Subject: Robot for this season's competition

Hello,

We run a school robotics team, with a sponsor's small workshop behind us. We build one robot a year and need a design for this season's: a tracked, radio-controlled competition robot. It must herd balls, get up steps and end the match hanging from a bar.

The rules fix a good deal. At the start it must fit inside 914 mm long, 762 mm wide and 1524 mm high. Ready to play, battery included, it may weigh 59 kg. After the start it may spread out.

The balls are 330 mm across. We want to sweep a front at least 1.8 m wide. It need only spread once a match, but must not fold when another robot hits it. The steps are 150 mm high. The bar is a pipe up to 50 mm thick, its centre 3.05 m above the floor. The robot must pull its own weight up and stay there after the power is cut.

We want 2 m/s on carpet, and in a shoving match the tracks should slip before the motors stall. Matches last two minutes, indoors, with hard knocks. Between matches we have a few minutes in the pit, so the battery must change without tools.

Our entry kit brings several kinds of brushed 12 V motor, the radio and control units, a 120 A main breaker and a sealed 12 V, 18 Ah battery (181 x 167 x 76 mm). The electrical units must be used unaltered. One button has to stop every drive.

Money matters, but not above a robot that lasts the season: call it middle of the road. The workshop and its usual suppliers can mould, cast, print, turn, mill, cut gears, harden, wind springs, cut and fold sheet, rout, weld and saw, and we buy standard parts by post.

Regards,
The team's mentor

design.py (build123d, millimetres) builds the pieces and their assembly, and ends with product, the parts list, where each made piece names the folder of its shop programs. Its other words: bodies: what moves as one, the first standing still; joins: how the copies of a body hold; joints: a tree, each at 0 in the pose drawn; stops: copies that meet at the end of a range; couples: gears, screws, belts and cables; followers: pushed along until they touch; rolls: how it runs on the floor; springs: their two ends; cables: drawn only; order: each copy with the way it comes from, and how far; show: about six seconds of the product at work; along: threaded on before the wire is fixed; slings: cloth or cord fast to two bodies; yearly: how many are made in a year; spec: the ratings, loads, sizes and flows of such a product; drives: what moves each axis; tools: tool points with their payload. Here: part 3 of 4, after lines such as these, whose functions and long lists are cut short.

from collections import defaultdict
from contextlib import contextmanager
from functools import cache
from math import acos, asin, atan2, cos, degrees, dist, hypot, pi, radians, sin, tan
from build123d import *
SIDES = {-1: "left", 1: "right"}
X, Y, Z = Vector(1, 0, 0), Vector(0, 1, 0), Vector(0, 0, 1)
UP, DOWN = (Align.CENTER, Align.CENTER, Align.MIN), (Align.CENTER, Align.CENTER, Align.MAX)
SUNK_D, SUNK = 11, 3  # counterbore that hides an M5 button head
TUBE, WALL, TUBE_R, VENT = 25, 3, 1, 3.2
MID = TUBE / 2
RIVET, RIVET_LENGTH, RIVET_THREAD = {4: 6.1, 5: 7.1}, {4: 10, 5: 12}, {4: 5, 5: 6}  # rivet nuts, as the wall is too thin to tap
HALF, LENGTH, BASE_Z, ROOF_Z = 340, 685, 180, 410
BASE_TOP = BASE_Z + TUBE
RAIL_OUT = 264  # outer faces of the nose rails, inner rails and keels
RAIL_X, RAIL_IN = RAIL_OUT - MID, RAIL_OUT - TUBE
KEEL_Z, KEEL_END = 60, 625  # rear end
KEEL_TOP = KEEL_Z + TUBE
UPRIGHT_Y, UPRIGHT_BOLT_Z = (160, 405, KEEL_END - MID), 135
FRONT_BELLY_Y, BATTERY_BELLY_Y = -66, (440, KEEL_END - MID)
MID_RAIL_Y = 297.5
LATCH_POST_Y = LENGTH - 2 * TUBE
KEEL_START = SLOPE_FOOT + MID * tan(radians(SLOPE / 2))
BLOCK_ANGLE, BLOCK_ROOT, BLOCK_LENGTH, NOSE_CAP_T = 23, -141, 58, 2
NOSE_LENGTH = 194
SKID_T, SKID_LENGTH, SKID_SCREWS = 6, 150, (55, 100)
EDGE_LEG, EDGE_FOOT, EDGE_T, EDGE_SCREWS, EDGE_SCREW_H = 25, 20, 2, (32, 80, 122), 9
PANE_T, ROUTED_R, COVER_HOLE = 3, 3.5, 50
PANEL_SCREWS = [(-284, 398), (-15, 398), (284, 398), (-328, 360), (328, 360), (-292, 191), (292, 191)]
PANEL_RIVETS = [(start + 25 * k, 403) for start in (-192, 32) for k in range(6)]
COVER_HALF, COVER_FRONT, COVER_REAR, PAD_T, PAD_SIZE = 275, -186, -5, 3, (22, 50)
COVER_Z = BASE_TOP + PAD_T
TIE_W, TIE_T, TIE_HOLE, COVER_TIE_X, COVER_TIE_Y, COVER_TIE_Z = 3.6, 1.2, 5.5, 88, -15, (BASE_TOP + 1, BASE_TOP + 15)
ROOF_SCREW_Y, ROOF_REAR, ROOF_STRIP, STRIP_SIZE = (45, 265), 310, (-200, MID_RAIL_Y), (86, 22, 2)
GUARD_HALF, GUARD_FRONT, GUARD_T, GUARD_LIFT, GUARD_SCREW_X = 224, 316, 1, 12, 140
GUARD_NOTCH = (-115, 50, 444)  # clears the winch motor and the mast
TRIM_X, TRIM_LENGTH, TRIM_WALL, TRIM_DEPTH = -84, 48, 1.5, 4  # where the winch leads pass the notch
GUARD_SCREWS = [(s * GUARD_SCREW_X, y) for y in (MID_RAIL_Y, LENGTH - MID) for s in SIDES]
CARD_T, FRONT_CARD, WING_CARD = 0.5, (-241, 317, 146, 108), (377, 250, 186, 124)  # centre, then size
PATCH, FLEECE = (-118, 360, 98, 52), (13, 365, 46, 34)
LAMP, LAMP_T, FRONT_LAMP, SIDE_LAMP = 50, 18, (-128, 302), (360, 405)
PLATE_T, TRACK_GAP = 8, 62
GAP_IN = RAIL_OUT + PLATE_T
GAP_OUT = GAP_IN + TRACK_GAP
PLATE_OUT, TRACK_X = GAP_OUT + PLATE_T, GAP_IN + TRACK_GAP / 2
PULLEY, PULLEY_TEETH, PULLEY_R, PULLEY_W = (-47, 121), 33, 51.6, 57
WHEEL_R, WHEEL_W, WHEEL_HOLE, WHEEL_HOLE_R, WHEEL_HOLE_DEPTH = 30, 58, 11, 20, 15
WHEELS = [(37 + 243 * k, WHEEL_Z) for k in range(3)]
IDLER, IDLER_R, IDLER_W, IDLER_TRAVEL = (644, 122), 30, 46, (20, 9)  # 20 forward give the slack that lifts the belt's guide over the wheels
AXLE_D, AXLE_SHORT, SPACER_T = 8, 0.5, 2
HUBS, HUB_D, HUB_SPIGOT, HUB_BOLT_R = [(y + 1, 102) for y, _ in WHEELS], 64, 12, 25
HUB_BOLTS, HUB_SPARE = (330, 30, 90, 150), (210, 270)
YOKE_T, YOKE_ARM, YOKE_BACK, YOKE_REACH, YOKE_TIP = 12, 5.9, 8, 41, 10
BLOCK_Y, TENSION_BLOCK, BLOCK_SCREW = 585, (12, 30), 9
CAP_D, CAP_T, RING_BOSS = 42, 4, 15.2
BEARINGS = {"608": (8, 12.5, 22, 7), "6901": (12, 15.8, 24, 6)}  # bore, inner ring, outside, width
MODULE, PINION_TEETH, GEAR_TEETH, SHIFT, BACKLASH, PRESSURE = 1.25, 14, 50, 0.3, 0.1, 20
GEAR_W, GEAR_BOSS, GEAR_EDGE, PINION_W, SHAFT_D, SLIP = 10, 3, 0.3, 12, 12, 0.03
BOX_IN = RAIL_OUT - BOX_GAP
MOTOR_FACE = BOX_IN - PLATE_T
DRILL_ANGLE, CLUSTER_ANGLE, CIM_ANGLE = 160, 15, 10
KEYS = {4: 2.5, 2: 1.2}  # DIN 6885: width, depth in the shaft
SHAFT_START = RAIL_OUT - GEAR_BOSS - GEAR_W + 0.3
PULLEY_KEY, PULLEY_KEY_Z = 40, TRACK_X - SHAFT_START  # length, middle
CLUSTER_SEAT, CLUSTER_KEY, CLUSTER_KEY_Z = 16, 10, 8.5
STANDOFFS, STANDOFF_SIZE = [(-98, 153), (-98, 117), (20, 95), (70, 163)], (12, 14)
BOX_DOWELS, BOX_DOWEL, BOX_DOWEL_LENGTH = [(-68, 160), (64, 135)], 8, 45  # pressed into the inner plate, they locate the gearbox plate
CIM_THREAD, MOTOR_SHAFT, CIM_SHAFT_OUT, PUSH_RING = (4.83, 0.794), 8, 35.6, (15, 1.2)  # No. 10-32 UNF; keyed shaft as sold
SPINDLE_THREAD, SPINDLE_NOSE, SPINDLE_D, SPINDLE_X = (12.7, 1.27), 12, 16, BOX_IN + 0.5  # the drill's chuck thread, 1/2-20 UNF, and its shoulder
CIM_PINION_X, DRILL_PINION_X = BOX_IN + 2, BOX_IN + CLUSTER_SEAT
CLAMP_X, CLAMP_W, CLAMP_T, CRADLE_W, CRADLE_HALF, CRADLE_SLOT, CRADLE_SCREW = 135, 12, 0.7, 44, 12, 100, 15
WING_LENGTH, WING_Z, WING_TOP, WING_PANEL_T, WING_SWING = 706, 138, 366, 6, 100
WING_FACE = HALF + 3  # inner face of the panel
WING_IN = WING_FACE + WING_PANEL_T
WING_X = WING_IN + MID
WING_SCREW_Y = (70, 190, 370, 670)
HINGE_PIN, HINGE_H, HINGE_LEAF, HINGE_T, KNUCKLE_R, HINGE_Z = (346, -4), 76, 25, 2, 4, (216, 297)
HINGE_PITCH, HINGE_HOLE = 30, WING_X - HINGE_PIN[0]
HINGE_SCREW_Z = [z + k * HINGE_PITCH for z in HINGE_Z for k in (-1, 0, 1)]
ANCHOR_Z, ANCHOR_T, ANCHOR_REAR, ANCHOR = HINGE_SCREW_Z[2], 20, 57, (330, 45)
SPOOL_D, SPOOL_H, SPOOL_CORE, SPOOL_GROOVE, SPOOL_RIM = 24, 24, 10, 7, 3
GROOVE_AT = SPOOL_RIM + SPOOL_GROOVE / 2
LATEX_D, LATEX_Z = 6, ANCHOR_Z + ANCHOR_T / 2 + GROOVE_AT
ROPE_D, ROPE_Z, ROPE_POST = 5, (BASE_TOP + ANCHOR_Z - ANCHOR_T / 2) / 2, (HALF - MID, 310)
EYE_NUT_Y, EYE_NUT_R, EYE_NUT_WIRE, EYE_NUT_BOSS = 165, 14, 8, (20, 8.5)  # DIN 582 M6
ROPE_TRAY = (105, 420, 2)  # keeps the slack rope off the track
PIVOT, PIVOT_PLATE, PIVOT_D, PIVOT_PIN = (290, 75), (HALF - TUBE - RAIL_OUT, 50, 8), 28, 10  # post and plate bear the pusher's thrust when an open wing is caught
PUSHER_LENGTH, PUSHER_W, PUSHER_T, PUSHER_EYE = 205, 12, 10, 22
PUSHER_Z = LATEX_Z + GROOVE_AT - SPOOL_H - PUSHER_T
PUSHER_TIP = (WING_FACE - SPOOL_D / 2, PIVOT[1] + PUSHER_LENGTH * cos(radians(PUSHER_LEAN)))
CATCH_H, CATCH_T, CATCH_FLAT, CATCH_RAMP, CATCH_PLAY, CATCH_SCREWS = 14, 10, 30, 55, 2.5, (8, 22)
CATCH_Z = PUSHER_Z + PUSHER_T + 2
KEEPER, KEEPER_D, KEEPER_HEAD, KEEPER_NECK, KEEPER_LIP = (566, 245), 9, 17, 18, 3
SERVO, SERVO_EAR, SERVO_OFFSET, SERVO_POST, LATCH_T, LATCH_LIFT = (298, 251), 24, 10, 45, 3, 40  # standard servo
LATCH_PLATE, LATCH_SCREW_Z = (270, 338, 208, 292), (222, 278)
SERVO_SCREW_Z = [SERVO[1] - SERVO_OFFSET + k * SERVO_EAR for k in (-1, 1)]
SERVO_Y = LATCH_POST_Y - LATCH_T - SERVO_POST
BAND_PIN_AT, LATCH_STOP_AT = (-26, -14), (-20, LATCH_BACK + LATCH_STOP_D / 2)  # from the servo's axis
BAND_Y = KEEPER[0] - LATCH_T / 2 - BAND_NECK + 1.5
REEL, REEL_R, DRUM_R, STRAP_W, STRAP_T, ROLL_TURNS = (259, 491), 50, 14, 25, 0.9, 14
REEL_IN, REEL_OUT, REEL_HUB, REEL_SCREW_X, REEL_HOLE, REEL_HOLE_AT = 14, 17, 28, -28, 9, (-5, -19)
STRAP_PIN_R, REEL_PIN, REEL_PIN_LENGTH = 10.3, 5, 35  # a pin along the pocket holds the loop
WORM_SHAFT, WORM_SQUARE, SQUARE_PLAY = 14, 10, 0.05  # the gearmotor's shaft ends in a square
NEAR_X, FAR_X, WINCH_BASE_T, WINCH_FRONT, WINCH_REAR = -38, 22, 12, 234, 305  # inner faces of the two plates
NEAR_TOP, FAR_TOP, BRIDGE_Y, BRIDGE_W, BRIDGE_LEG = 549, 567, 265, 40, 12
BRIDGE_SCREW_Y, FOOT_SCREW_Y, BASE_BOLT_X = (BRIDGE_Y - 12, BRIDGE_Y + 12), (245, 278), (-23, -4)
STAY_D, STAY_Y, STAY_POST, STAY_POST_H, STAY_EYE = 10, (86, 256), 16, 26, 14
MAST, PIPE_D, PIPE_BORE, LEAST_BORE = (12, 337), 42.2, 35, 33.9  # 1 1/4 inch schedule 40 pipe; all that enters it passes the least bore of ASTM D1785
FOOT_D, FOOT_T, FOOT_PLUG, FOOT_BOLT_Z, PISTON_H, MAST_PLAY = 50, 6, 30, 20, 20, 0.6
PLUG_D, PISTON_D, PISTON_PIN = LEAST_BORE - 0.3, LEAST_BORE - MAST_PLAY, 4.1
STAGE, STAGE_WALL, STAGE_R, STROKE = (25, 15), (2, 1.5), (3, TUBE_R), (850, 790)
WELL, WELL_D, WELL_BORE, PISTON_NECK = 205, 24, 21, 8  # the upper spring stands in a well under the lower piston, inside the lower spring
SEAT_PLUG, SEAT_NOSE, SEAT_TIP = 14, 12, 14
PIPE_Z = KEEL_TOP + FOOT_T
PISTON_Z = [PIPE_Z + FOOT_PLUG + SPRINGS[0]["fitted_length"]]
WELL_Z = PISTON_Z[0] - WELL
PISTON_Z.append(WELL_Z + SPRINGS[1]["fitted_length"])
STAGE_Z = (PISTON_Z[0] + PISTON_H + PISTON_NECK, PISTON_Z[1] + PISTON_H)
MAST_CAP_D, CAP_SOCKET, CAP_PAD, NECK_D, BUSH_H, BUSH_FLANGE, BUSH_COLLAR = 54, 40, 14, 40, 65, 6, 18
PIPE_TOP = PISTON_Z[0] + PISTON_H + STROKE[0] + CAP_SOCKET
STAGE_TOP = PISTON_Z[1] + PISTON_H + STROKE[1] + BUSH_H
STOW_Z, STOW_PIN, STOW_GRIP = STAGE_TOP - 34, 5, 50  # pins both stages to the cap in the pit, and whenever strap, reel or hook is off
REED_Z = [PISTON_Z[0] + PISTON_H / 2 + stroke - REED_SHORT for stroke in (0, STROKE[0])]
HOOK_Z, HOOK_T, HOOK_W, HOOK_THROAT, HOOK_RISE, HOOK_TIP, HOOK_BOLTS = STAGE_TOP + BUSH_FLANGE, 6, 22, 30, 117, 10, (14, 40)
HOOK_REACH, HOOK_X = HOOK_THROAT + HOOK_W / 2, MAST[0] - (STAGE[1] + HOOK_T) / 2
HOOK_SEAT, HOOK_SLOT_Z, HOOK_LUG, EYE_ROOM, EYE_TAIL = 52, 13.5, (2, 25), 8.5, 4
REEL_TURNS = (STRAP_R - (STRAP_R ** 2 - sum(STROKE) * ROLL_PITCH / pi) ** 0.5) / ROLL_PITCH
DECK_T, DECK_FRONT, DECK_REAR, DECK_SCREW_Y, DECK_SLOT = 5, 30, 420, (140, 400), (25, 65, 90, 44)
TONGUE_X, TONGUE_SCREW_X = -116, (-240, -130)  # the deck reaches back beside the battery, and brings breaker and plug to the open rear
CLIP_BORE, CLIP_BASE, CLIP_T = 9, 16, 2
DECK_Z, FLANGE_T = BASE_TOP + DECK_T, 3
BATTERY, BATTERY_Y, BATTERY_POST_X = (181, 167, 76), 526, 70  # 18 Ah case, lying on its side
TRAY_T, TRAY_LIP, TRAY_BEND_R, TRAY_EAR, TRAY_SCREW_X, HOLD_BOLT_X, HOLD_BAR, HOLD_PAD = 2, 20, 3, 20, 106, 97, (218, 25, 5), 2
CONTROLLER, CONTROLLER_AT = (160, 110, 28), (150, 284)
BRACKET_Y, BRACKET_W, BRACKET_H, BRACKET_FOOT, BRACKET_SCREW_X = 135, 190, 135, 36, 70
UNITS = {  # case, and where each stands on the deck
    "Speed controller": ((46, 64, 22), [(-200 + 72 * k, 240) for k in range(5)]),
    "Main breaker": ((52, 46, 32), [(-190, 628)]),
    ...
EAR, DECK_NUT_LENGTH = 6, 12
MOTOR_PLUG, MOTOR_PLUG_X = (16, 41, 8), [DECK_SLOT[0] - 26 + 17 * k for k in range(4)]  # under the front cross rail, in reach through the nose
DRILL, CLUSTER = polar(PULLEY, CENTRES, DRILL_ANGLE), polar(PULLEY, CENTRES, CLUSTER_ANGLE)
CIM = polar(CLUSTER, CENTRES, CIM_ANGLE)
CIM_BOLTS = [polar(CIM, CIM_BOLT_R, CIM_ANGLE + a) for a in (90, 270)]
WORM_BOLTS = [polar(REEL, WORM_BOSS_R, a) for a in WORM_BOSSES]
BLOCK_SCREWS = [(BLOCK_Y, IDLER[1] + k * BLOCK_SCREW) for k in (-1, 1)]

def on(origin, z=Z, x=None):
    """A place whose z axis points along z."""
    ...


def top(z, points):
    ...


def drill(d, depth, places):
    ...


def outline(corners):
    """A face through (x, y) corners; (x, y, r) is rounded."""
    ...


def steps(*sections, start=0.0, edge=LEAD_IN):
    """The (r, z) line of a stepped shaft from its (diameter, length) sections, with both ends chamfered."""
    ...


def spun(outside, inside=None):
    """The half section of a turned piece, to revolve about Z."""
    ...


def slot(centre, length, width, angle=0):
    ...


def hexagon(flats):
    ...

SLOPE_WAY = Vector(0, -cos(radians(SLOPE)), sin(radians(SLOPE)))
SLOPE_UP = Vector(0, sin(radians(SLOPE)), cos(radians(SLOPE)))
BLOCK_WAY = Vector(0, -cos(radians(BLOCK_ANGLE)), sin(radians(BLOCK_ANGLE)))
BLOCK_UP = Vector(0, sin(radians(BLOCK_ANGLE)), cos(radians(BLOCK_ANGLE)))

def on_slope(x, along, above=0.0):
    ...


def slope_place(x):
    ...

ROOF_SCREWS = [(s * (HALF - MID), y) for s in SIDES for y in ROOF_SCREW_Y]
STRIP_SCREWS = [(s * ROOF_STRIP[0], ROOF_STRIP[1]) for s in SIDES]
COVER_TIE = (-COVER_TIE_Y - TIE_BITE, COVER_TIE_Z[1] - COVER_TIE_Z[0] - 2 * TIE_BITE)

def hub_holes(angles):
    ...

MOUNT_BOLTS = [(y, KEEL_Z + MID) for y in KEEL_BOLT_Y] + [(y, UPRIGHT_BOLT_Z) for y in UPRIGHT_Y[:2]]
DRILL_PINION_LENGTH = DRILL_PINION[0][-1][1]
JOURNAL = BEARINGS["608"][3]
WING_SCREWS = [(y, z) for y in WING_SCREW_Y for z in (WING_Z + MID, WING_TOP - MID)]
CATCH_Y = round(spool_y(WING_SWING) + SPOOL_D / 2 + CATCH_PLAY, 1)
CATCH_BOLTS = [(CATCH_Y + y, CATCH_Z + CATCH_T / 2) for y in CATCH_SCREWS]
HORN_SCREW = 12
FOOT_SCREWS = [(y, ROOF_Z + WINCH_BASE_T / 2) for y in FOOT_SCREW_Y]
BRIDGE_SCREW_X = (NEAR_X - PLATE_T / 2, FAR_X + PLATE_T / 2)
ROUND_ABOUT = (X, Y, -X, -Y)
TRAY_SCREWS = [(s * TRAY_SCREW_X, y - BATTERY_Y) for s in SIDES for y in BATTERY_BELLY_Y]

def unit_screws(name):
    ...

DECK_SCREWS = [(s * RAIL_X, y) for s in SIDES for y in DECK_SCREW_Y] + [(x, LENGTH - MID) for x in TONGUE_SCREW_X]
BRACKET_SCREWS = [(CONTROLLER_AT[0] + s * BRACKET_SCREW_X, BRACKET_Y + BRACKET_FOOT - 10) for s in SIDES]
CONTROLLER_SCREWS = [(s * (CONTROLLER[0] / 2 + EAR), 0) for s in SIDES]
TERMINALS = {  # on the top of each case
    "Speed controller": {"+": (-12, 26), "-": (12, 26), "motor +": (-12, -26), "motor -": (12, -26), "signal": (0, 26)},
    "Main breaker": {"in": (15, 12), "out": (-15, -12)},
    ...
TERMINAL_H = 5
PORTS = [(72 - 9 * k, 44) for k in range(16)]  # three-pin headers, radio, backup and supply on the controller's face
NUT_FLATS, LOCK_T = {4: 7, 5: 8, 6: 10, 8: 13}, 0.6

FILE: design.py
def lock_nut(d):
    solid, height = {4: (3.2, 5), 5: (4.7, 6.2), 6: (5.2, 7)}[d]
    with BuildPart() as p:
        extrude(hexagon(NUT_FLATS[d]), solid)
        Cylinder(0.47 * NUT_FLATS[d], height, align=UP)
        drill(d, height, top(height, [(0, 0)]))
    return p.part


def wing_nut(d):
    with BuildPart() as p:
        Cone(d, 0.8 * d, 1.3 * d, align=UP)
        wing = [(0.85 * d, 0.45 * d), (2.5 * d, 2.3 * d), (1.7 * d, 2.6 * d), (0.7 * d, 1.3 * d)]
        extrude(Plane.XZ * outline(wing + [(-x, z) for x, z in wing[::-1]]), 0.2 * d, both=True)
        drill(d, 3 * d, top(3 * d, [(0, 0)]))
    return p.part


def rivet_nut(d, length):
    """Set flush in a wall at z = 0."""
    with BuildPart() as p:
        Cylinder(RIVET[d] / 2, length, align=DOWN)
        drill(d, length, top(0, [(0, 0)]))
        drill(d + 0.6, length - RIVET_THREAD[d], top(0, [(0, 0)]))
    return p.part


def lock_washer(d):
    return ring(d + 0.3, 2 * d - (d > 5), LOCK_T)


def thin_nut(d):
    with BuildPart() as p:
        extrude(hexagon(NUT_FLATS[d]), d / 2)
        drill(d, d / 2, top(d / 2, [(0, 0)]))
    return p.part


def ring(inside, outside, width):
    with BuildPart() as p:
        Cylinder(outside / 2, width, align=UP)
        drill(inside, width, top(width, [(0, 0)]))
    return p.part


def inner_ring(size):
    inside, split_at, _, width = BEARINGS[size]
    return ring(inside, split_at, width)


def outer_ring(size):
    _, split_at, outside, width = BEARINGS[size]
    return ring(split_at + 0.6, outside, width)


def key(width, length):
    """Its seat is x = 0, its length along Z."""
    with BuildPart() as p:
        extrude(Plane((0, 0, 0), x_dir=Z, z_dir=X) * slot((0, 0), length, width), width)
    return p.part


def dowel(d, length):
    with BuildPart() as p:
        revolve(spun(steps((d, length))))
    return p.part


# ================================================================ where each copy sits, and the order of assembly
# Screws that have neither lock nut nor lock washer are set with thread locker; at polycarbonate, which it would craze, with a nylon patch.
PLACES, BODIES, JOINS, STEPS = defaultdict(list), defaultdict(list), [], [[]]
JOINTS, COUPLES, DRIVES, STOPS, FOLLOWERS, SPRUNG, SLINGS = [], [], [], [], [], [], []
BODIES["frame"] = []


def copy(piece, place, body="frame"):
    PLACES[piece].append(place)
    BODIES[body].append(f"{piece}-{len(PLACES[piece])}")
    return BODIES[body][-1]


def put(copies, way=None, travel=60, **how):
    """One step of the assembly; way is where the copies come from."""
    if way is not None:
        how.update({"from": list(Vector(way)), "travel": travel})
    STEPS[-1].append({"put": copies if isinstance(copies, list) else [copies], **how})
    return copies


@contextmanager
def group(name, way=None, travel=60, **how):
    """What is built aside, and then put in as one."""
    STEPS.append([])
    yield
    built = STEPS.pop()
    STEPS[-1].append({"group": name, "steps": built})
    put("@" + name, way, travel, **how)


def join(kind, one, *others):
    JOINS.extend([one, other, kind] for other in others)


def screws(piece, points, way, body="frame"):
    """Screws whose heads bear at these points, driven from way."""
    return put([copy(piece, on(p, way), body) for p in points], way, int(piece.split("x")[-1]) + 2)


def nuts(piece, points, way, body="frame", travel=16):
    return put([copy(piece, on(p, way), body) for p in points], way, travel)


def sleeved(points, way, path=None):
    """A sleeve through the tube and a washer on it, at each of these points of its wall; gives the washers' outer faces."""
    put([copy("Crush sleeve", on(p, -way)) for p in points], **({"path": path} if path else {"way": way, "travel": TUBE + 2}))
    put([copy("Large washer M6", on(p, way)) for p in points], way, 16)
    return [Vector(p) + way * 1.6 for p in points]


def locked(d, point, way, body="frame"):
    """A serrated washer under a screw that turns or shakes; gives its outer face."""
    put(copy(f"Lock washer M{d}", on(point, way), body), way, 18)
    return [Vector(point) + way * LOCK_T]


def rivet_nuts(d, seats, way, body="frame"):
    """seats: a tube, and the points on its wall."""
    places = [(tube, p) for tube, points in seats for p in points]
    for name, (tube, _) in zip(put([copy(f"Rivet nut M{d}", on(p, way), body) for _, p in places], way, RIVET_LENGTH[d] + 2), places):
        join("crimp", name, tube)


def side_plane(x):
    return Location(Plane.YZ.offset(x))


def axial(side, x, centre, angle=0):
    """On an axis across the robot, z pointing outward."""
    return on((side * x, *centre), X * side, (0, cos(radians(angle)), sin(radians(angle))))


def bearing(size, place, way, outer_body, inner_body):
    return put([copy(f"Bearing {size} outer ring", place, outer_body), copy(f"Bearing {size} inner ring", place, inner_body)], way, 12)


def seated_key(width, length, shaft, d, z, body):
    place = shaft * Pos(d / 2 - KEYS[width], 0, z)
    return put(copy(f"Key {width}x{length}", place, body), Plane(place).x_dir, 8)


def hinge(name, at, axis, parent="frame", **more):
    JOINTS.append({"name": name, "type": "hinge", "on": parent, "moves": name, "at": list(Vector(at)), "axis": list(axis), **more})


def weld_frame():
    """TIG welded in a jig, and left bare; the beads are not drawn"""
    def tube(piece, start, along, normal, way, *partners):
        name = put(copy(piece, on(start, normal, along)), way, 40 if way is not None else 0)
        join("weld", name, *partners)
        return name

    base, keel, roof = BASE_Z + MID, KEEL_Z + MID, ROOF_Z - MID
    front = tube("Front cross rail", (TUBE - HALF, MID, base), X, Z, None)
    inner = {s: tube("Inner rail", (s * RAIL_X, TUBE, base), Y, Z, Z, front) for s in SIDES}
    rear = tube("Rear cross rail", (TUBE - HALF, LENGTH - MID, base), X, Z, Y, *inner.values())
    part = {"sill": front, "rear sill": rear, **{("inner", s): inner[s] for s in SIDES}}
    for s, side in SIDES.items():
        x, out = s * (HALF - MID), X * s
        legs = [tube("Upright", (s * RAIL_X, y, KEEL_TOP), Z, X, -Z, inner[s]) for y in UPRIGHT_Y]
        part["keel", s] = tube("Keel", (s * RAIL_X, KEEL_START, keel), Y, X, -Z, *legs)
        nose = tube("Nose rail", (s * RAIL_X, 0, base), -Y, -X, -Y, front)
        root = Vector(s * RAIL_X, BLOCK_ROOT, BASE_Z) - BLOCK_UP * MID
        block = tube("Nose block", root, BLOCK_WAY, -X, -BLOCK_UP, nose)
        part["slope", s] = put(copy(f"{side.title()} slope tube", slope_place(s * RAIL_X)), out, 40)
        join("weld", part["slope", s], block, part["keel", s])
        tube("Nose cap", root + BLOCK_WAY * BLOCK_LENGTH, X, BLOCK_WAY, BLOCK_WAY, block)
        part["front", s] = tube(f"{side.title()} front post", (x, MID, BASE_Z), Z, Y * s, out, front)
        part["rear", s] = tube("Rear post", (x, LENGTH - MID, BASE_Z), Z, Y * s, out, rear)
        low = tube("Base side rail", (x, TUBE, base), Y, Z, out, part["front", s], part["rear", s])
        tube("Pivot plate", (s * (RAIL_OUT + PIVOT_PLATE[0] / 2), PIVOT[1], BASE_TOP - PIVOT_PLATE[2]), out, Z, Z, low, inner[s])
        tube("Rope tray", (s * (RAIL_OUT + PIVOT_PLATE[0] / 2), sum(ROPE_TRAY[:2]) / 2, BASE_TOP - ROPE_TRAY[2]), out, Z, Z, low, inner[s])
        part["bollard", s] = tube("Bollard", (s * ROPE_POST[0], ROPE_POST[1], BASE_TOP), X, Z, Z, low)
        part["latch", s] = tube("Latch post", (x, LATCH_POST_Y + MID, BASE_TOP), Z, -Y, out, low, part["rear", s])
        part["roof", s] = tube("Side roof rail", (x, TUBE, roof), Y, Z, Z, part["front", s], part["rear", s], part["latch", s])
        part["nose", s] = nose
    both = lambda what: [part[what, s] for s in SIDES]
    for piece, y in (("Front belly rail", FRONT_BELLY_Y), ("Mast belly rail", MAST[1]), *[("Battery belly rail", y) for y in BATTERY_BELLY_Y]):
        part["belly", y] = tube(piece, (-RAIL_IN, y, keel), X, Z, -Z, *both("keel"))
    brow = tube("Front roof rail", (MID - HALF, MID, roof), X, -Y, Z, *both("front"))
    part["rear roof"] = tube("Rear roof rail", (MID - HALF, LENGTH - MID, roof), X, -Y, Z, *both("rear"))
    middle = tube("Middle roof rail", (TUBE - HALF, MID_RAIL_Y, roof), X, Z, Z, *both("roof"))
    part["spine"] = tube("Spine", (0, TUBE, roof), Y, Z, Z, brow, middle)
    return {**part, "brow": brow, "middle": middle}


def set_rivet_nuts(frame):
    panel = lambda test: [(x, 0, z) for x, z in PANEL_SCREWS if test(x, z)]
    posts = [(frame["front", s], panel(lambda x, z: s * x > HALF - TUBE) + [(s * (HINGE_PIN[0] - HINGE_HOLE), 0, z) for z in HINGE_SCREW_Z]) for s in SIDES]
    rivet_nuts(5, posts + [(frame["brow"], panel(lambda x, z: z > ROOF_Z - TUBE)), (frame["sill"], panel(lambda x, z: z < BASE_TOP))], -Y)
    rivet_nuts(5, [(frame["latch", s], [(s * (HALF - MID), LATCH_POST_Y, z) for z in LATCH_SCREW_Z]) for s in SIDES], -Y)
    rivet_nuts(5, [(frame["inner", s], [(s * RAIL_X, y, BASE_TOP) for y in DECK_SCREW_Y]) for s in SIDES]
               + [(frame["rear sill"], [(x, LENGTH - MID, BASE_TOP) for x in TONGUE_SCREW_X]), (frame["spine"], [(0, STAY_Y[0], ROOF_Z)])]
               + [(frame["belly", y], [(s * TRAY_SCREW_X, y, KEEL_TOP) for s in SIDES]) for y in BATTERY_BELLY_Y], Z)
    rivet_nuts(4, [(frame["roof", s], [(s * (HALF - MID), y, ROOF_Z) for y in ROOF_SCREW_Y]) for s in SIDES]
               + [(frame["middle"], [(*p, ROOF_Z) for p in STRIP_SCREWS + GUARD_SCREWS[:2]]), (frame["rear roof"], [(*p, ROOF_Z) for p in GUARD_SCREWS[2:]])], Z)
    rivet_nuts(5, [(frame["slope", s], [on_slope(s * RAIL_X, t) for t in SKID_SCREWS]) for s in SIDES], -SLOPE_UP)
    for s in SIDES:
        rivet_nuts(4, [(frame["slope", s], [on_slope(s * RAIL_OUT, t, EDGE_SCREW_H) for t in EDGE_SCREWS])], X * s)


def meshing(angle, teeth, toward, mate_teeth):
    """The angle of a mate's tooth, when a gear has one at angle and the mate lies at toward."""
    return toward + 180 + (toward - angle) * teeth / mate_teeth + 180 / mate_teeth


OUTPUT_TOOTH = 180

CLUSTER_TOOTH = meshing(OUTPUT_TOOTH, GEAR_TEETH, CLUSTER_ANGLE, PINION_TEETH)
DRILL_TOOTH = meshing(OUTPUT_TOOTH, GEAR_TEETH, DRILL_ANGLE, PINION_TEETH)
CIM_TOOTH = meshing(CLUSTER_TOOTH, GEAR_TEETH, CIM_ANGLE, PINION_TEETH)
STAGE_RATIO = GEAR_TEETH / PINION_TEETH


def fit_roller(piece, sleeve, body, s, centre, width):
    out, start = X * s, TRACK_X - width / 2
    with group(body, out, 90):
        wheel = put(copy(piece, axial(s, start, centre), body))
        join("press", wheel, bearing("608", axial(s, start, centre), -out, body, "frame")[0])
        put(copy(sleeve, axial(s, start + JOURNAL, centre)), out, width)
        join("press", wheel, bearing("608", axial(s, start + width - JOURNAL, centre), out, body, "frame")[0])
    hinge(body, (s * TRACK_X, *centre), X)
    return wheel


def build_track(s, side):
    out, track = X * s, f"{side} track"
    at = lambda x, points: [(s * x, *p) for p in points]
    inner = put(copy(f"{side.title()} inner plate", side_plane(s * GAP_IN)))
    join("press", inner, bearing("6901", axial(s, RAIL_OUT, PULLEY), -out, "frame", track)[0],
         bearing("608", axial(s, RAIL_OUT, CLUSTER), -out, "frame", f"{side} cluster")[0],
         bearing("6901", axial(s, RAIL_OUT, DRILL), -out, "frame", f"{side} drill")[0],
         *put([copy("Dowel 8x45", axial(s, GAP_IN - 0.5 - BOX_DOWEL_LENGTH, p)) for p in BOX_DOWELS], -out, 12))
    put([copy("Hub", on((-GAP_OUT if s < 0 else GAP_IN, *hub), X, Y)) for hub in HUBS], out, 20)
    put([copy("Axle", axial(s, RAIL_OUT + AXLE_SHORT, w)) for w in WHEELS], out, 20)
    screws("Button screw M5x10", at(RAIL_OUT, WHEELS), -out)
    put([copy("Axle spacer", axial(s, GAP_IN, w)) for w in WHEELS], out, 80)
    rollers = {f"{side} wheel {k}": fit_roller("Road wheel", "Wheel sleeve", f"{side} wheel {k}", s, w, WHEEL_W) for k, w in enumerate(WHEELS, 1)}
    put([copy("Axle spacer", axial(s, GAP_OUT - SPACER_T, w)) for w in WHEELS], out, 20)
    with group(f"{side} yoke", out, 20):
        rollers[f"{side} idler"] = fit_roller("Idler", "Idler sleeve", f"{side} idler", s, IDLER, IDLER_W)
        for k in (-1, 1):
            put(copy("Axle spacer", axial(s, TRACK_X + k * (IDLER_W + SPACER_T) / 2 - SPACER_T / 2, IDLER)), out * k, 10)
        put(copy("Yoke", Pos(s * TRACK_X, IDLER[0], IDLER[1] - YOKE_T / 2)), -Y, 60)
        put(copy("Axle", axial(s, RAIL_OUT + AXLE_SHORT, IDLER)), out, 80)

    shaft_at = axial(s, SHAFT_START, PULLEY, OUTPUT_TOOTH)
    with group(f"{side} pulley", out, 30):
        put(copy("Drive shaft", shaft_at, track))
        seated_key(4, PULLEY_KEY, shaft_at, SHAFT_D, PULLEY_KEY_Z, track)
        pulley = put(copy("Drive pulley", axial(s, TRACK_X - PULLEY_W / 2, PULLEY, OUTPUT_TOOTH), track), out, 80)
    output = put(copy("Output gear", axial(s, RAIL_OUT - GEAR_BOSS - GEAR_W, PULLEY, OUTPUT_TOOTH), track), -out, 20)
    put(copy("Large washer M5", on((s * (RAIL_OUT - GEAR_BOSS - GEAR_W), *PULLEY), -out), track), -out, 10)
    screws("Button screw M4x10", locked(4, *at(RAIL_OUT - GEAR_BOSS - GEAR_W - 1.2, [PULLEY]), -out, track), -out, track)
    belt, tread = put([copy("Track belt", side_plane(s * TRACK_X)), copy("Tread", side_plane(s * TRACK_X))], in_place="wound")
    with group(f"{side} tensioner", out, 70):
        bolt = copy("Hex bolt M8x40", on((s * TRACK_X, IDLER[0] - YOKE_REACH - 40, IDLER[1]), -Y, X))
        put(bolt)
        put(copy("Thin nut M8", on((s * TRACK_X, BLOCK_Y - TENSION_BLOCK[0] / 2, IDLER[1]), -Y, X)), Y, 35)
        put(copy("Tension block", axial(s, GAP_IN, (BLOCK_Y, IDLER[1]))), Y, 30)
    screws("Button screw M5x16", at(RAIL_OUT, BLOCK_SCREWS), -out)
    put(copy("Large washer M5", on((s * RAIL_OUT, *IDLER), -out)), -out, 10)
    screws("Button screw M5x12", at(RAIL_OUT - 1.2, [IDLER]), -out)
    with group(f"{side} outer plate", out, 20):
        outer = put(copy(f"{side.title()} outer plate", side_plane(s * GAP_OUT)))
        join("press", outer, bearing("6901", axial(s, PLATE_OUT - BEARINGS["6901"][3], PULLEY), out, "frame", track)[0])
    screws("Cap screw M6x80", at(PLATE_OUT, hub_holes(HUB_BOLTS)), out)
    screws("Button screw M5x10", at(PLATE_OUT, WHEELS), out)
    screws("Button screw M5x16", at(PLATE_OUT, BLOCK_SCREWS), out)
    put(copy("Large washer M5", axial(s, PLATE_OUT, IDLER)), out, 10)
    screws("Button screw M5x12", at(PLATE_OUT + 1.2, [IDLER]), out)
    put(copy("Shaft cap", axial(s, PLATE_OUT, PULLEY), track), out, 10)
    screws("Button screw M6x16", locked(6, *at(PLATE_OUT + CAP_T, [PULLEY]), out, track), out, track)
    hinge(track, (s * TRACK_X, *PULLEY), X)
    COUPLES.extend({"follows": name, "drive": track, "between": [roller_, pulley], "belt": belt} for name, roller_ in rollers.items())
    return output


def build_gearbox(s, side, output):
    out, track, cluster, cim, spindle = X * s, *(f"{side} {what}" for what in ("track", "cluster", "motor", "drill"))
    at = lambda x, points: [(s * x, *p) for p in points]
    with group(cluster, -out, 30):
        place = axial(s, BOX_IN, CLUSTER, CLUSTER_TOOTH)
        shaft = put(copy("Cluster shaft", place, cluster))
        seated_key(4, CLUSTER_KEY, place, SHAFT_D, CLUSTER_KEY_Z, cluster)
        wheel = put(copy("Gear", place * Pos(0, 0, CLUSTER_SEAT - GEAR_BOSS - GEAR_W), cluster), -out, 30)
        join("press", wheel, shaft)

    put([copy("Standoff", axial(s, BOX_IN, p)) for p in STANDOFFS], -out, 40)
    with group(f"{side} gearbox plate", -out, 30):
        plate = put(copy(f"{side.title()} gearbox plate", side_plane(s * MOTOR_FACE)))
        join("press", plate, bearing("608", axial(s, BOX_IN - JOURNAL, CLUSTER), out, "frame", cluster)[0])
        motor = put([copy("Drive motor", axial(s, MOTOR_FACE, CIM, CIM_ANGLE)), copy("Drive motor shaft", axial(s, MOTOR_FACE, CIM, CIM_TOOTH), cim)], -out, 40)
        screws("Motor screw 10-32x16", at(BOX_IN, CIM_BOLTS), out)
        # The pinion slips onto its key between two push-on rings, and comes off by hand when the motor is changed.
        place = axial(s, CIM_PINION_X, CIM, CIM_TOOTH)
        join("clamp", put(copy("Push-on ring", place * Pos(0, 0, -PUSH_RING[1]), cim), out, 30), motor[1])
        seated_key(2, 10, place, MOTOR_SHAFT, PINION_W / 2, cim)
        first = put(copy("Pinion", place, cim), out, 30)
        join("clamp", put(copy("Push-on ring", place * Pos(0, 0, PINION_W), cim), out, 20), motor[1])
    screws("Cap screw M5x45", at(MOTOR_FACE, STANDOFFS), -out)
    with group(spindle, -out, 50):
        place = axial(s, MOTOR_FACE, DRILL)
        unit = put([copy("Drill gearbox", place), copy("Drill motor", place), copy("Drill spindle", axial(s, MOTOR_FACE, DRILL, DRILL_TOOTH), spindle)])
        third = put(copy("Drill pinion", axial(s, SPINDLE_X, DRILL, DRILL_TOOTH), spindle), out, 20)
        screws("Chuck screw M6x35", at(SPINDLE_X + DRILL_PINION_LENGTH, [DRILL]), out, spindle)
    for body, x, centre in ((cim, CIM_PINION_X, CIM), (spindle, DRILL_PINION_X, DRILL), (cluster, BOX_IN, CLUSTER)):
        hinge(body, (s * x, *centre), X)
    COUPLES.extend([{"follows": cluster, "drive": track, "ratio": -STAGE_RATIO, "between": [shaft, output]},
                    {"follows": cim, "drive": cluster, "ratio": -STAGE_RATIO, "between": [first, wheel]},
                    {"follows": spindle, "drive": track, "ratio": -STAGE_RATIO, "between": [third, output]}])
    # At the breakers' 40 A the CIM gives 0.82 N m x 12.75 x 0.9, and the drill 0.25 N m x 13.1 x 3.57 x 0.8. The track slips at 17 N m.
    DRIVES.append({"joint": track, "by": motor, "rated": 9.4, "peak": 28, "speed": round(5342 * 6 / STAGE_RATIO ** 2)})
    DRIVES.append({"joint": track, "by": unit[1:], "rated": 9.3, "peak": 32, "speed": round(19670 * 6 / 13.1 / STAGE_RATIO)})
    return unit[0]


def fit_tracks():
    for s, side in SIDES.items():
        cradle = put(copy("Drill cradle", side_plane(s * CLAMP_X)), Z, 40)
        screws("Tapping screw 4.2x38", [(s * CLAMP_X + k * CRADLE_SCREW, FRONT_BELLY_Y, KEEL_Z) for k in (-1, 1)], -Z)
        with group(f"{side} module", X * s, 330):
            drill_unit = build_gearbox(s, side, build_track(s, side))
        screws("Cap screw M6x35", sleeved([(s * RAIL_IN, *p) for p in MOUNT_BOLTS], -X * s), -X * s)
        join("clamp", put(copy("Hose clamp", side_plane(s * CLAMP_X)), in_place="threaded"), drill_unit, cradle)


def fit_electrics():
    studs = lambda z: [(s * HOLD_BOLT_X, BATTERY_Y, z) for s in SIDES]
    with group("battery tray", Z, 340):
        put(copy("Battery tray", Pos(0, BATTERY_Y, KEEL_TOP)))
        screws("Hex bolt M6x100", studs(KEEL_TOP), -Z)
        nuts("Lock nut M6", studs(KEEL_TOP + TRAY_T), Z, travel=100)
    screws("Button screw M5x16", [(x, BATTERY_Y + y, KEEL_TOP + TRAY_T) for x, y in TRAY_SCREWS], Z)
    put(copy("Battery", Pos(0, BATTERY_Y, KEEL_TOP + TRAY_T)), Z, 340)
    lid = KEEL_TOP + TRAY_T + BATTERY[2] + HOLD_PAD
    with group("battery bar", Z, 260):
        join("glue", put(copy("Battery bar", Pos(0, BATTERY_Y, lid))), put(copy("Battery pad", Pos(0, BATTERY_Y, lid - HOLD_PAD)), -Z, 10))
    nuts("Wing nut M6", [locked(6, p, Z)[0] for p in studs(lid + HOLD_BAR[2])], Z, travel=20)
    with group("deck", path=[[0, 0, 15], [0, -LENGTH - NOSE_LENGTH, 0]]):
        deck = put(copy("Deck", Pos(0, 0, BASE_TOP)))
        points = [(x + u, y + v) for name, (_, places) in UNITS.items() for x, y in places for u, v in unit_screws(name)]
        join("crimp", deck, *put([copy("Long rivet nut M4", Pos(*p, DECK_Z)) for p in points + BRACKET_SCREWS], Z, DECK_NUT_LENGTH + 2))
        put([copy(name, Pos(x, y, DECK_Z)) for name, (_, places) in UNITS.items() for x, y in places], Z, 30)
        screws("Button screw M4x16", [(*p, DECK_Z + FLANGE_T) for p in points], Z)
        with group("controller", Z, 60):
            put(copy("Controller bracket", Pos(CONTROLLER_AT[0], BRACKET_Y + TRAY_T + TRAY_BEND_R, DECK_Z) * Rot(0, 0, 180)))
            put(copy("Robot controller", on((CONTROLLER_AT[0], BRACKET_Y, CONTROLLER_AT[1]), -Y, X)), -Y, 30)
            screws("Button screw M4x12", [(CONTROLLER_AT[0] + x, BRACKET_Y - FLANGE_T, CONTROLLER_AT[1]) for x, _ in CONTROLLER_SCREWS], -Y)
            nuts("Lock nut M4", [(CONTROLLER_AT[0] + x, BRACKET_Y + TRAY_T, CONTROLLER_AT[1]) for x, _ in CONTROLLER_SCREWS], Y)
        screws("Button screw M4x16", [(*p, DECK_Z + TRAY_T) for p in BRACKET_SCREWS], Z)
    screws("Button screw M5x16", [(*p, DECK_Z) for p in DECK_SCREWS], Z)


def fit_pivots():
    for s in SIDES:
        put(copy("Pivot post", Pos(s * PIVOT[0], PIVOT[1], BASE_TOP)), Z, 60)
        screws("Button screw M6x16", [(s * PIVOT[0], PIVOT[1], BASE_TOP - PIVOT_PLATE[2])], -Z)


def fit_roof():
    put(copy("Roof", Pos(0, 0, ROOF_Z)), Z, 20)
    screws("Button screw M4x16", [(*p, ROOF_Z + PANE_T) for p in ROOF_SCREWS], Z)
    put([copy("Roof strip", Pos(*p, ROOF_Z + PANE_T)) for p in STRIP_SCREWS], Z, 10)
    screws("Button screw M4x16", [(*p, ROOF_Z + PANE_T + STRIP_SIZE[2]) for p in STRIP_SCREWS], Z)


def fit_guard():
    put([copy("Guard spacer", Pos(*p, ROOF_Z)) for p in GUARD_SCREWS], Z, 10)
    with group("guard", Z, 180):
        guard = put(copy("Roof guard", Pos(0, 0, ROOF_Z + GUARD_LIFT)))
        join("glue", put(copy("Edge trim", Pos(TRIM_X, GUARD_NOTCH[2], ROOF_Z + GUARD_LIFT + GUARD_T / 2)), -Y, 10), guard)
    screws("Button screw M4x25", [(*p, ROOF_Z + GUARD_LIFT + GUARD_T) for p in GUARD_SCREWS], Z)


def build_winch():
    put(copy("Motor plate", side_plane(NEAR_X - PLATE_T)))
    unit = [copy(piece, side_plane(0)) for piece in ("Winch gear case", "Winch cover", "Winch motor", "Winch plug")]
    shaft = copy("Winch shaft", axial(1, 0, REEL, 180), "winch")
    put(unit + [shaft], -X, 45)
    screws("Cap screw M6x20", [(NEAR_X, *p) for p in WORM_BOLTS], X)
    reel = put(copy("Reel", axial(1, 0, REEL, 180), "winch"), X, 35)
    screws("Set screw M6x8", [(REEL_SCREW_X, REEL[0] - WORM_SQUARE / 2 - 8, REEL[1])], -Y, "winch")
    pin = put(copy("Dowel 5x35", axial(1, REEL_OUT - REEL_PIN_LENGTH, (REEL[0] + STRAP_PIN_R, REEL[1])), "winch"), X, 40)
    join("press", pin, reel)
    join("tie", put(copy("Strap roll", axial(1, 0, REEL, 180), "winch"), in_place="wound"), reel)
    with group("bearing plate", X, 20):
        plate = put(copy("Bearing plate", side_plane(FAR_X + PLATE_T)))
        join("press", plate, bearing("6901", axial(1, FAR_X, REEL), -X, "frame", "winch")[0])
    put(copy("Large washer M5", axial(1, FAR_X + BEARINGS["6901"][3], REEL), "winch"), X, 10)
    screws("Button screw M5x12", locked(5, (FAR_X + BEARINGS["6901"][3] + 1.2, *REEL), X, "winch"), X, "winch")
    put(copy("Bridge", Pos(0, BRIDGE_Y, FAR_TOP + PLATE_T)), Z, 30)
    for x, piece in zip(BRIDGE_SCREW_X, ("Button screw M4x35", "Button screw M4x16")):
        screws(piece, [(x, y, FAR_TOP + PLATE_T) for y in BRIDGE_SCREW_Y], Z)
    return [unit[0], shaft]


def fit_winch():
    """Winch, base and stay are joined on the bench, lowered onto the roof as one, and screwed down from above."""
    front, rear = (Vector(0, y, z) for y, z in zip(STAY_Y, (ROOF_Z, ROOF_Z + WINCH_BASE_T)))
    way = (rear - front).normalized()
    with group("winch and stay", Z, 60):
        put(copy("Winch base", Pos(0, 0, ROOF_Z)))
        put(copy("Stay post", Pos(rear)), Z, 20)
        put(copy("Stay", on((front + rear) / 2 + Z * STAY_EYE, way, X)), -way, 30)
        screws("Button screw M5x35", [rear + Z * STAY_POST_H], Z)
        put(copy("Stay post", Pos(front)), -way, 30)
        with group("winch", Z, 60):
            worm = build_winch()
        for x, out in ((NEAR_X - PLATE_T, -X), (FAR_X + PLATE_T, X)):
            screws("Button screw M5x20", [(x, *p) for p in FOOT_SCREWS], out)
    screws("Button screw M5x40", [front + Z * STAY_POST_H], Z)
    screws("Cap screw M6x50", [(x, MID_RAIL_Y, ROOF_Z + WINCH_BASE_T) for x in BASE_BOLT_X], Z)
    nuts("Lock nut M6", sleeved([(x, MID_RAIL_Y, ROOF_Z - TUBE) for x in BASE_BOLT_X], -Z, [[0, 0, -40], [0, 110, 0], [0, 0, 120]]), -Z)
    hinge("winch", (0, *REEL), X, range=[0, 360 * REEL_TURNS], holds_by=worm)
    # Rated is the torque at the motor's greatest power, half the stall torque. The robot's weight and the mast's springs ask 9.6 N m with the mast up and 17.2 on the full roll.
    DRIVES.append({"joint": "winch", "by": worm, "rated": 17.5, "peak": 35, "speed": 450})


def fit_mast():
    at = lambda z: Pos(*MAST, z)
    about = lambda way, r, z: Vector(*MAST, z) + way * r

    def pin(length, z, body, *parts):
        join("press", put(copy(f"Spring pin 4x{length}", on(about(-X, length / 2, z), X), body), X, 30), *parts)

    put(copy("Mast foot", at(KEEL_TOP)), -Y, 60)
    screws("Cap screw M6x35", sleeved([(*MAST, KEEL_Z)], -Z), -Z)
    pipe = put(copy("Mast pipe", at(PIPE_Z)), Z, 500)
    for piece, way in (("Cap screw M6x50", X), ("Lock nut M6", -X)):  # they come in from below, before the skid is on
        put(copy(piece, on(about(way, PIPE_D / 2, PIPE_Z + FOOT_BOLT_Z), way)), path=[list(way * 52), [0, 40, 0], [0, 0, -100]])
    # Each spring is fed in by hand. Cap and bush are screwed on with their stage standing out, against 20 N at most; the stow pin then holds both stages down.
    lower = put(copy("Lower spring", at(PIPE_Z + FOOT_PLUG)), Z, 1200)
    with group("middle stage", Z, 1200):
        middle = put(copy("Middle stage", on((*MAST, STAGE_Z[0]), X, Z), "mast middle"))
        piston = put(copy("Lower piston", at(PISTON_Z[0]), "mast middle"), -Z, 30)
        join("weld", piston, middle)
        # The seat's pin spans both walls of the well, and its ends are dressed flush for the lower spring to slide over
        pin(WELL_D, WELL_Z - SEAT_PLUG / 2, "mast middle", piston, put(copy("Spring seat", at(WELL_Z), "mast middle"), -Z, 30))
        join("glue", piston, put(copy("Magnet", on(about(Y, PISTON_D / 2 - 4, PISTON_Z[0] + PISTON_H / 2), Y), "mast middle"), Y, 10))
    cap = put(copy("Mast cap", at(PIPE_TOP)), Z, 120)
    for way in ROUND_ABOUT:
        screws("Tapping screw 4.2x13", [about(way, MAST_CAP_D / 2, PIPE_TOP - CAP_SOCKET / 2)], way)
    upper = put(copy("Upper spring", at(WELL_Z), "mast middle"), Z, 1200)
    with group("top stage", Z, 900):
        tube = put(copy("Top stage", on((*MAST, STAGE_Z[1]), X, Z), "mast top"))
        small_piston = put(copy("Upper piston", at(PISTON_Z[1]), "mast top"), -Z, 30)
        pin(14, STAGE_Z[1] + PISTON_H / 2, "mast top", tube, small_piston)
    bush = put(copy("Stage bush", at(STAGE_TOP), "mast middle"), Z, 130)
    for way in (X, -X):
        screws("Button screw M4x10", [about(way, NECK_D / 2, STAGE_TOP - BUSH_COLLAR / 2)], way, "mast middle")
    put(copy("Stow pin", on(about(X, NECK_D / 2, STOW_Z), X), "stow pin"), X, STOW_GRIP + 2)
    put(copy("Stage plug", at(HOOK_Z), "mast top"), Z, 60)
    hook = put(copy("Hook", on((HOOK_X - HOOK_T / 2, MAST[1], HOOK_Z), X, Y), "mast top"), -X, 20)
    screws("Cap screw M4x30", [(HOOK_X - HOOK_T / 2, MAST[1], HOOK_Z + z) for z in HOOK_BOLTS], -X, "mast top")
    nuts("Lock nut M4", [(MAST[0] + STAGE[1] / 2, MAST[1], HOOK_Z + z) for z in HOOK_BOLTS], X, "mast top")
    eye = put(copy("Strap eye", on((HOOK_X, MAST[1] - HOOK_REACH, HOOK_Z + HOOK_SLOT_Z - 3), -Y, X), "mast top"), in_place="threaded")
    join("tie", eye, hook)  # it is threaded through the slot and sewn shut
    join("glue", pipe, *put([copy("Reed switch", at(z)) for z in REED_Z], Y, 15))
    JOINTS.append({"name": "stow pin", "type": "slide", "on": "frame", "moves": "stow pin", "at": [*MAST, STOW_Z], "axis": [1, 0, 0], "range": [0, STOW_GRIP], "loose": True})
    # The strap fixes the sum of both strokes, and the springs share it out to within 130 mm of these ratios, which are means over the thinning roll
    for name, parent, stroke, ends in (("mast middle", "frame", STROKE[0], ([bush, cap], [piston, cap])), ("mast top", "mast middle", STROKE[1], ([hook, bush], [small_piston, bush]))):
        JOINTS.append({"name": name, "type": "slide", "on": parent, "moves": name, "at": [*MAST, STAGE_TOP], "axis": [0, 0, 1], "range": [0, stroke]})
        STOPS.extend({"joint": name, "at": at_, "between": pair} for at_, pair in zip((0, stroke), ends))
        COUPLES.append({"follows": name, "drive": "winch", "ratio": stroke / (360 * REEL_TURNS), "cable": True})
    SPRUNG.extend([{"copy": lower, "from": ["frame", [*MAST, PIPE_Z + FOOT_PLUG]], "to": ["mast middle", [*MAST, PISTON_Z[0]]]},
                   {"copy": upper, "from": ["mast middle", [*MAST, WELL_Z]], "to": ["mast top", [*MAST, PISTON_Z[1]]]}])


def fit_wing(s, side, frame):
    out, wing, pusher, latch = X * s, f"{side} wing", f"{side} pusher", f"{side} latch"
    plan = lambda p, z: Vector(s * p[0], p[1], z)
    facing = lambda x, y, z, t: on((s * x, y - t * (s < 0), z), -Y * s, out)  # a plate in (x, z) whose rear face is at y

    way = (plan(PUSHER_TIP, 0) - plan(PIVOT, 0)).normalized()
    with group(pusher, Z, 20):
        put(copy("Pusher", on(plan(PIVOT, PUSHER_Z), Z, way), pusher))
        pad = put(copy("Spool", on(plan(PUSHER_TIP, LATEX_Z + GROOVE_AT), -Z), pusher), Z, 10)
        screws("Button screw M5x35", [plan(PUSHER_TIP, LATEX_Z + GROOVE_AT)], Z, pusher)
    put(copy("Large washer M5", Pos(plan(PIVOT, PUSHER_Z + PUSHER_T + 0.2))), Z, 10)
    screws("Button screw M5x10", locked(5, plan(PIVOT, PUSHER_Z + PUSHER_T + 1.4), Z), Z)

    with group(latch, -Y, 20):
        put(copy("Latch plate", facing(0, LATCH_POST_Y, 0, LATCH_T)))
        put([copy("Servo pillar", on((s * SERVO[0], SERVO_Y, z), Y)) for z in SERVO_SCREW_Z], -Y, 10)
        screws("Button screw M4x10", [(s * SERVO[0], LATCH_POST_Y, z) for z in SERVO_SCREW_Z], Y)
        spline = (s * SERVO[0], SERVO_Y, SERVO[1])
        servo = put([copy("Servo", on(spline, -Y, Z)), copy("Servo horn", on(spline, -Y, X), latch)], -Y, 35)
        screws("Button screw M4x10", [(s * SERVO[0], SERVO_Y - 2.5, z) for z in SERVO_SCREW_Z], -Y)
    screws("Button screw M5x16", [(s * (HALF - MID), LATCH_POST_Y - LATCH_T, z) for z in LATCH_SCREW_Z], -Y)
    bumper = put(copy("Bumper", on((s * HALF, LATCH_POST_Y + MID, WING_TOP - TUBE), -out)), out, 10)
    join("glue", bumper, frame["latch", s])

    with group(wing, path=[[0, -8, 0], [s * 80, 0, 0]]):
        upright = put(copy("Wing upright", on((s * WING_X, MID, WING_Z + MID), X, Z), wing))
        seats = []
        for z, normal in ((WING_TOP - MID, X), (WING_Z + MID, -X)):
            rail = put(copy("Wing rail" if normal == -out else "Mirrored wing rail", on((s * WING_X, MID, z), normal, Y), wing), Y, 40)
            join("weld", rail, upright, put(copy("Nose cap", on((s * WING_X, WING_LENGTH - NOSE_CAP_T, z), Y, X), wing), Y, 10))
            seats.append((rail, [(s * WING_IN, y, z) for y in WING_SCREW_Y]))
        arm = put(copy(f"{side.title()} anchor arm", Pos(0, 0, ANCHOR_Z - ANCHOR_T / 2), wing), Y, 60)
        join("weld", arm, upright)
        rivet_nuts(5, seats, -out, wing)
        rivet_nuts(5, [(upright, [(s * WING_X, 0, z) for z in HINGE_SCREW_Z if z != ANCHOR_Z])], -Y, wing)
        put(copy("Crush sleeve", on((s * WING_X, 0, ANCHOR_Z), Y), wing), -Y, TUBE + 2)
        panel = put(copy(f"{side.title()} wing panel", side_plane(s * WING_IN), wing), path=[[0, 70, 0], [-s * 40, 0, 0]])
        screws("Button screw M5x16", [(s * (WING_FACE + SUNK), *p) for p in WING_SCREWS], -out, wing)
        join("glue", put(copy("Wing card", axial(s, WING_IN, WING_CARD[:2]), wing), out, 30), panel)
        keeper = put(copy("Keeper", on((s * WING_FACE, *KEEPER), -out), wing), -out, 10)
        catch = put(copy("Wing catch", on((s * WING_FACE, CATCH_Y, CATCH_Z + CATCH_T * (s < 0)), Z * s, out), wing), -out, 10)
        screws("Button screw M5x16", [(s * WING_IN, *p) for p in (KEEPER, *CATCH_BOLTS)], out, wing)
        eye = put(copy("Eye nut M6", on((s * WING_FACE, EYE_NUT_Y, ROPE_Z), -out, Y), wing), -out, 10)
        put(copy("Large washer M6", axial(s, WING_IN, (EYE_NUT_Y, ROPE_Z)), wing), out, 10)
        screws("Button screw M6x16", [(s * (WING_IN + 1.6), EYE_NUT_Y, ROPE_Z)], out, wing)
        for z in HINGE_Z:
            place = on(plan(HINGE_PIN, z), Z * s, out)
            put([copy("Post leaf", place), copy("Wing leaf", place, wing)], -Y, 10)
        screws("Black screw M5x16", [(s * WING_X, -HINGE_T, z) for z in HINGE_SCREW_Z if z != ANCHOR_Z], -Y, wing)
        screws("Cap screw M5x70", [(s * WING_X, ANCHOR_REAR, ANCHOR_Z)], Y, wing)
        nuts("Lock nut M5", [(s * WING_X, -HINGE_T, ANCHOR_Z)], -Y, wing)
        put(copy("Spool", Pos(plan(ANCHOR, ANCHOR_Z + ANCHOR_T / 2)), wing), -out, 30)
        screws("Button screw M5x35", [plan(ANCHOR, ANCHOR_Z + ANCHOR_T / 2 + SPOOL_H)], Z, wing)
    screws("Black screw M5x16", [(s * (HINGE_PIN[0] - HINGE_HOLE), -HINGE_T, z) for z in HINGE_SCREW_Z], -Y)
    on_latch = lambda p, y: Vector(s * (SERVO[0] + p[0]), y, SERVO[1] + p[1])
    with group(f"{side} latch hook", path=[[0, 0, 20], [-s * 70, 0, 0], [0, 0, 200]]):
        hook = put(copy("Latch hook", facing(SERVO[0], KEEPER[0] + LATCH_T / 2, SERVO[1], LATCH_T), latch))
        put(copy("Band pin", on(on_latch(BAND_PIN_AT, KEEPER[0] - LATCH_T / 2), -Y), latch), -Y, 10)
        screws("Button screw M3x6", [on_latch(BAND_PIN_AT, KEEPER[0] + LATCH_T / 2)], Y, latch)
    screws("Button screw M3x6", [(s * SERVO[0] + k * HORN_SCREW, KEEPER[0] - LATCH_T / 2, SERVO[1]) for k in (-1, 1)], -Y, latch)
    rest = put(copy("Latch stop", on(on_latch(LATCH_STOP_AT, LATCH_POST_Y - LATCH_T), -Y)), Z, 30)
    screws("Button screw M4x10", [on_latch(LATCH_STOP_AT, LATCH_POST_Y)], Y)
    pins = on_latch(LATCH_STOP_AT, BAND_Y), on_latch(BAND_PIN_AT, BAND_Y)
    band = put(copy("Latch band", on(pins[0], Y, pins[1] - pins[0])), in_place="tied")
    ends = plan(ANCHOR, LATEX_Z), plan(PUSHER_TIP, LATEX_Z)
    latex = put(copy("Latex loop", on(ends[0], Z, ends[1] - ends[0]), wing), in_place="tied")
    rope = put(copy("Rope", on((0, 0, ROPE_Z), Z * s, out)), in_place="tied")
    join("linked", rope, frame["bollard", s], eye)

    # The tubing opens the wing with 2 N m, and gives it 3.5 J. From 97 degrees the spool is behind its catch; it is pulled out by hand before the wing is folded.
    # The rope, on a lever of 142 mm, and the panel give 12 mm under 580 N: the wing overruns by 5 degrees, 1 short of the track plate.
    hinge(wing, plan(HINGE_PIN, ANCHOR_Z), -Z * s, range=[0, WING_SWING], after={latch: LATCH_LIFT}, holds_by=[hook, keeper])
    hinge(pusher, plan(PIVOT, PUSHER_Z), -Z * s, range=[0, 110])
    hinge(latch, spline, -Y * s, range=[0, LATCH_LIFT])
    STOPS.extend([{"joint": wing, "at": 0, "between": [panel, bumper]}, {"joint": latch, "at": 0, "between": [hook, rest]}])
    FOLLOWERS.append({"joint": pusher, "between": [pad, panel, catch], "toward": 1})
    # The band shuts the latch with 0.05 N m: enough to turn a dead servo, and under half of a live one's rating.
    SPRUNG.extend([{"copy": latex, "from": [wing, list(ends[0])], "to": [pusher, list(ends[1])]}, {"copy": band, "from": ["frame", list(pins[0])], "to": [latch, list(pins[1])]}])
    SLINGS.append([rope, "frame", wing])
    DRIVES.append({"joint": latch, "by": servo, "rated": 0.12, "peak": 0.3, "speed": 300})


CLIP_LIFT, MAIN_CLIP_X, LEAD_CLIP_X, SIDE_CLIP_Y = CLIP_T + CLIP_BORE / 2, (-200, -150), 285, (430, 560)


def fit_clips(frame):
    under = [copy("Cable clip", on((x, MID_RAIL_Y, ROOF_Z - TUBE), -Z, Y)) for x in (*MAIN_CLIP_X, -LEAD_CLIP_X, LEAD_CLIP_X)]
    join("glue", frame["middle"], *put(under, path=[[0, 0, -5], [0, LENGTH, 0]]))
    join("glue", frame["sill"], *put([copy("Motor plug", Pos(x, MID, BASE_Z)) for x in MOTOR_PLUG_X], -Z, 10))
    for s in SIDES:
        join("glue", frame["roof", s], *put([copy("Cable clip", on((s * (HALF - TUBE), y, ROOF_Z - MID), -X * s, Y)) for y in SIDE_CLIP_Y], -X * s, 10))

def fit_covers(frame):
    put(copy("Skid", on(on_slope(0, 0), -SLOPE_UP, X)), -SLOPE_UP, 20)
    screws("Button screw M5x16", [on_slope(s * RAIL_X, t, SUNK - SKID_T) for s in SIDES for t in SKID_SCREWS], -SLOPE_UP)
    for s, side in SIDES.items():
        put(copy(f"{side.title()} skid edge", on(on_slope(s * (RAIL_OUT + EDGE_T), 0, -SKID_T - EDGE_T), -X * s, SLOPE_WAY * s)), -SLOPE_UP, 30)
        screws("Button screw M4x12", [on_slope(s * (RAIL_OUT + EDGE_T), t, EDGE_SCREW_H) for t in EDGE_SCREWS], X * s)
    front = lambda x, z, y=-PANE_T: on((x, y, z), -Y, X)
    with group("front panel", -Y, 230):
        panel = put(copy("Front panel", front(0, 0, 0)))
        join("glue", panel, *put([copy(piece, front(*at[:2])) for piece, at in (("Front card", FRONT_CARD), ("Panel patch", PATCH), ("Fleece patch", FLEECE))], -Y, 10))
        lamp = put(copy("Lamp", front(*FRONT_LAMP, LAMP_T)), Y, 10)
        middle = (FRONT_LAMP[0], (LAMP_T - PANE_T) / 2, FRONT_LAMP[1])
        tie = put(copy("Lamp tie", Pos(middle)), in_place="threaded")
        join("tie", tie, lamp)
        join("tie", put(copy("Lamp cross tie", on(middle, -X, Z)), in_place="threaded"), lamp)
    screws("Black screw M5x16", [(x, -PANE_T, z) for x, z in PANEL_SCREWS], -Y)
    screws("Button screw M3x8", [(x, -PANE_T, z) for x, z in PANEL_RIVETS], -Y)
    pads = put([copy("Cover pad", Pos(s * RAIL_X, COVER_FRONT + PAD_SIZE[1] / 2 + 2, BASE_TOP)) for s in SIDES], Z, 10)
    cover = put(copy("Nose cover", Pos(0, 0, COVER_Z)), -Y, 190)
    for s, pad in zip(SIDES, pads):
        join("glue", pad, cover, frame["nose", s])  # each half of the pad is stuck on, and the halves part by hand
        join("tie", put(copy("Cover tie", on((s * COVER_TIE_X, -COVER_TIE[0] / 2, sum(COVER_TIE_Z) / 2), -X, Y)), in_place="threaded"), panel, cover)
        join("glue", put(copy("Lamp", axial(s, HALF, SIDE_LAMP)), X * s, 30), frame["roof", s])


FRAME = weld_frame()
set_rivet_nuts(FRAME)
fit_electrics()
fit_pivots()
fit_tracks()
for SIDE, SIDE_NAME in SIDES.items():
    fit_wing(SIDE, SIDE_NAME, FRAME)
fit_roof()
fit_winch()
fit_guard()
fit_mast()
fit_clips(FRAME)
fit_covers(FRAME)

# Supply: one rail, 12 V from the 18 Ah battery through the plug and the 120 A main breaker, which is the stop switch and cuts every drive.
#   Breaker block, 4 x 40 A -> speed controllers 1 to 4 -> 45 A motor plugs -> left CIM, left drill, right drill, right CIM (5 mm2 pairs).
#   Fuse panel, 30 A -> speed controller 5 -> winch motor (5 mm2 pair); 20 A -> robot controller and the backup relay's coil. All returns meet at the ground block.
#   Backup pack, 7.2 V -> the relay's contact -> robot controller: the main breaker drops the relay, and with it controller and servos.
#   Robot controller -> three-core leads to the five speed controllers and both latch servos (7.2 V, 1 A),
#   5 V pairs to the three lamps and the mast's two reed switches, which stop the winch, and a data lead to the radio. Each plugs onto a header.
#   Its outputs drop when the radio is lost. The frame carries no current. Each signal pair or three-core lead is drawn as one cable
CABLES = []
RED, BLACK, BLUE, WHITE = "#c8323c rubber", "black rubber", "#3c82be rubber", "white rubber"
MAIN_D, POWER_D, SIGNAL_D = 8, 4.5, 4


def lead(d, finish, start, start_way, via, end, end_way):
    points = [Vector(p) for p in (start, *via, end)]
    ways = [Vector(start_way), *((b - p).normalized() + (p - a).normalized() for a, p, b in zip(points, points[1:], points[2:])), Vector(end_way)]
    CABLES.append({"d": d, "finish": finish, "through": [["frame", list(p), list(w.normalized())] for p, w in zip(points, ways)]})


def terminal(name, which, number=0):
    size, places = UNITS[name]
    return Vector(*places[number], DECK_Z + size[2] + TERMINAL_H) + Vector(TERMINALS[name][which])


def port(number):
    return Vector(CONTROLLER_AT[0] + PORTS[number][0], BRACKET_Y - CONTROLLER[2] - TERMINAL_H, CONTROLLER_AT[1] + PORTS[number][1])


def arch(d, finish, a, b, height):
    lead(d, finish, a, Z, [((a.X + b.X) / 2, (a.Y + b.Y) / 2, height)], b, -Z)


def clipped(x):
    """Rearward through a clip under the middle roof rail."""
    return [(x, MID_RAIL_Y + y, ROOF_Z - TUBE - CLIP_LIFT) for y in (-22, 0, 22)]
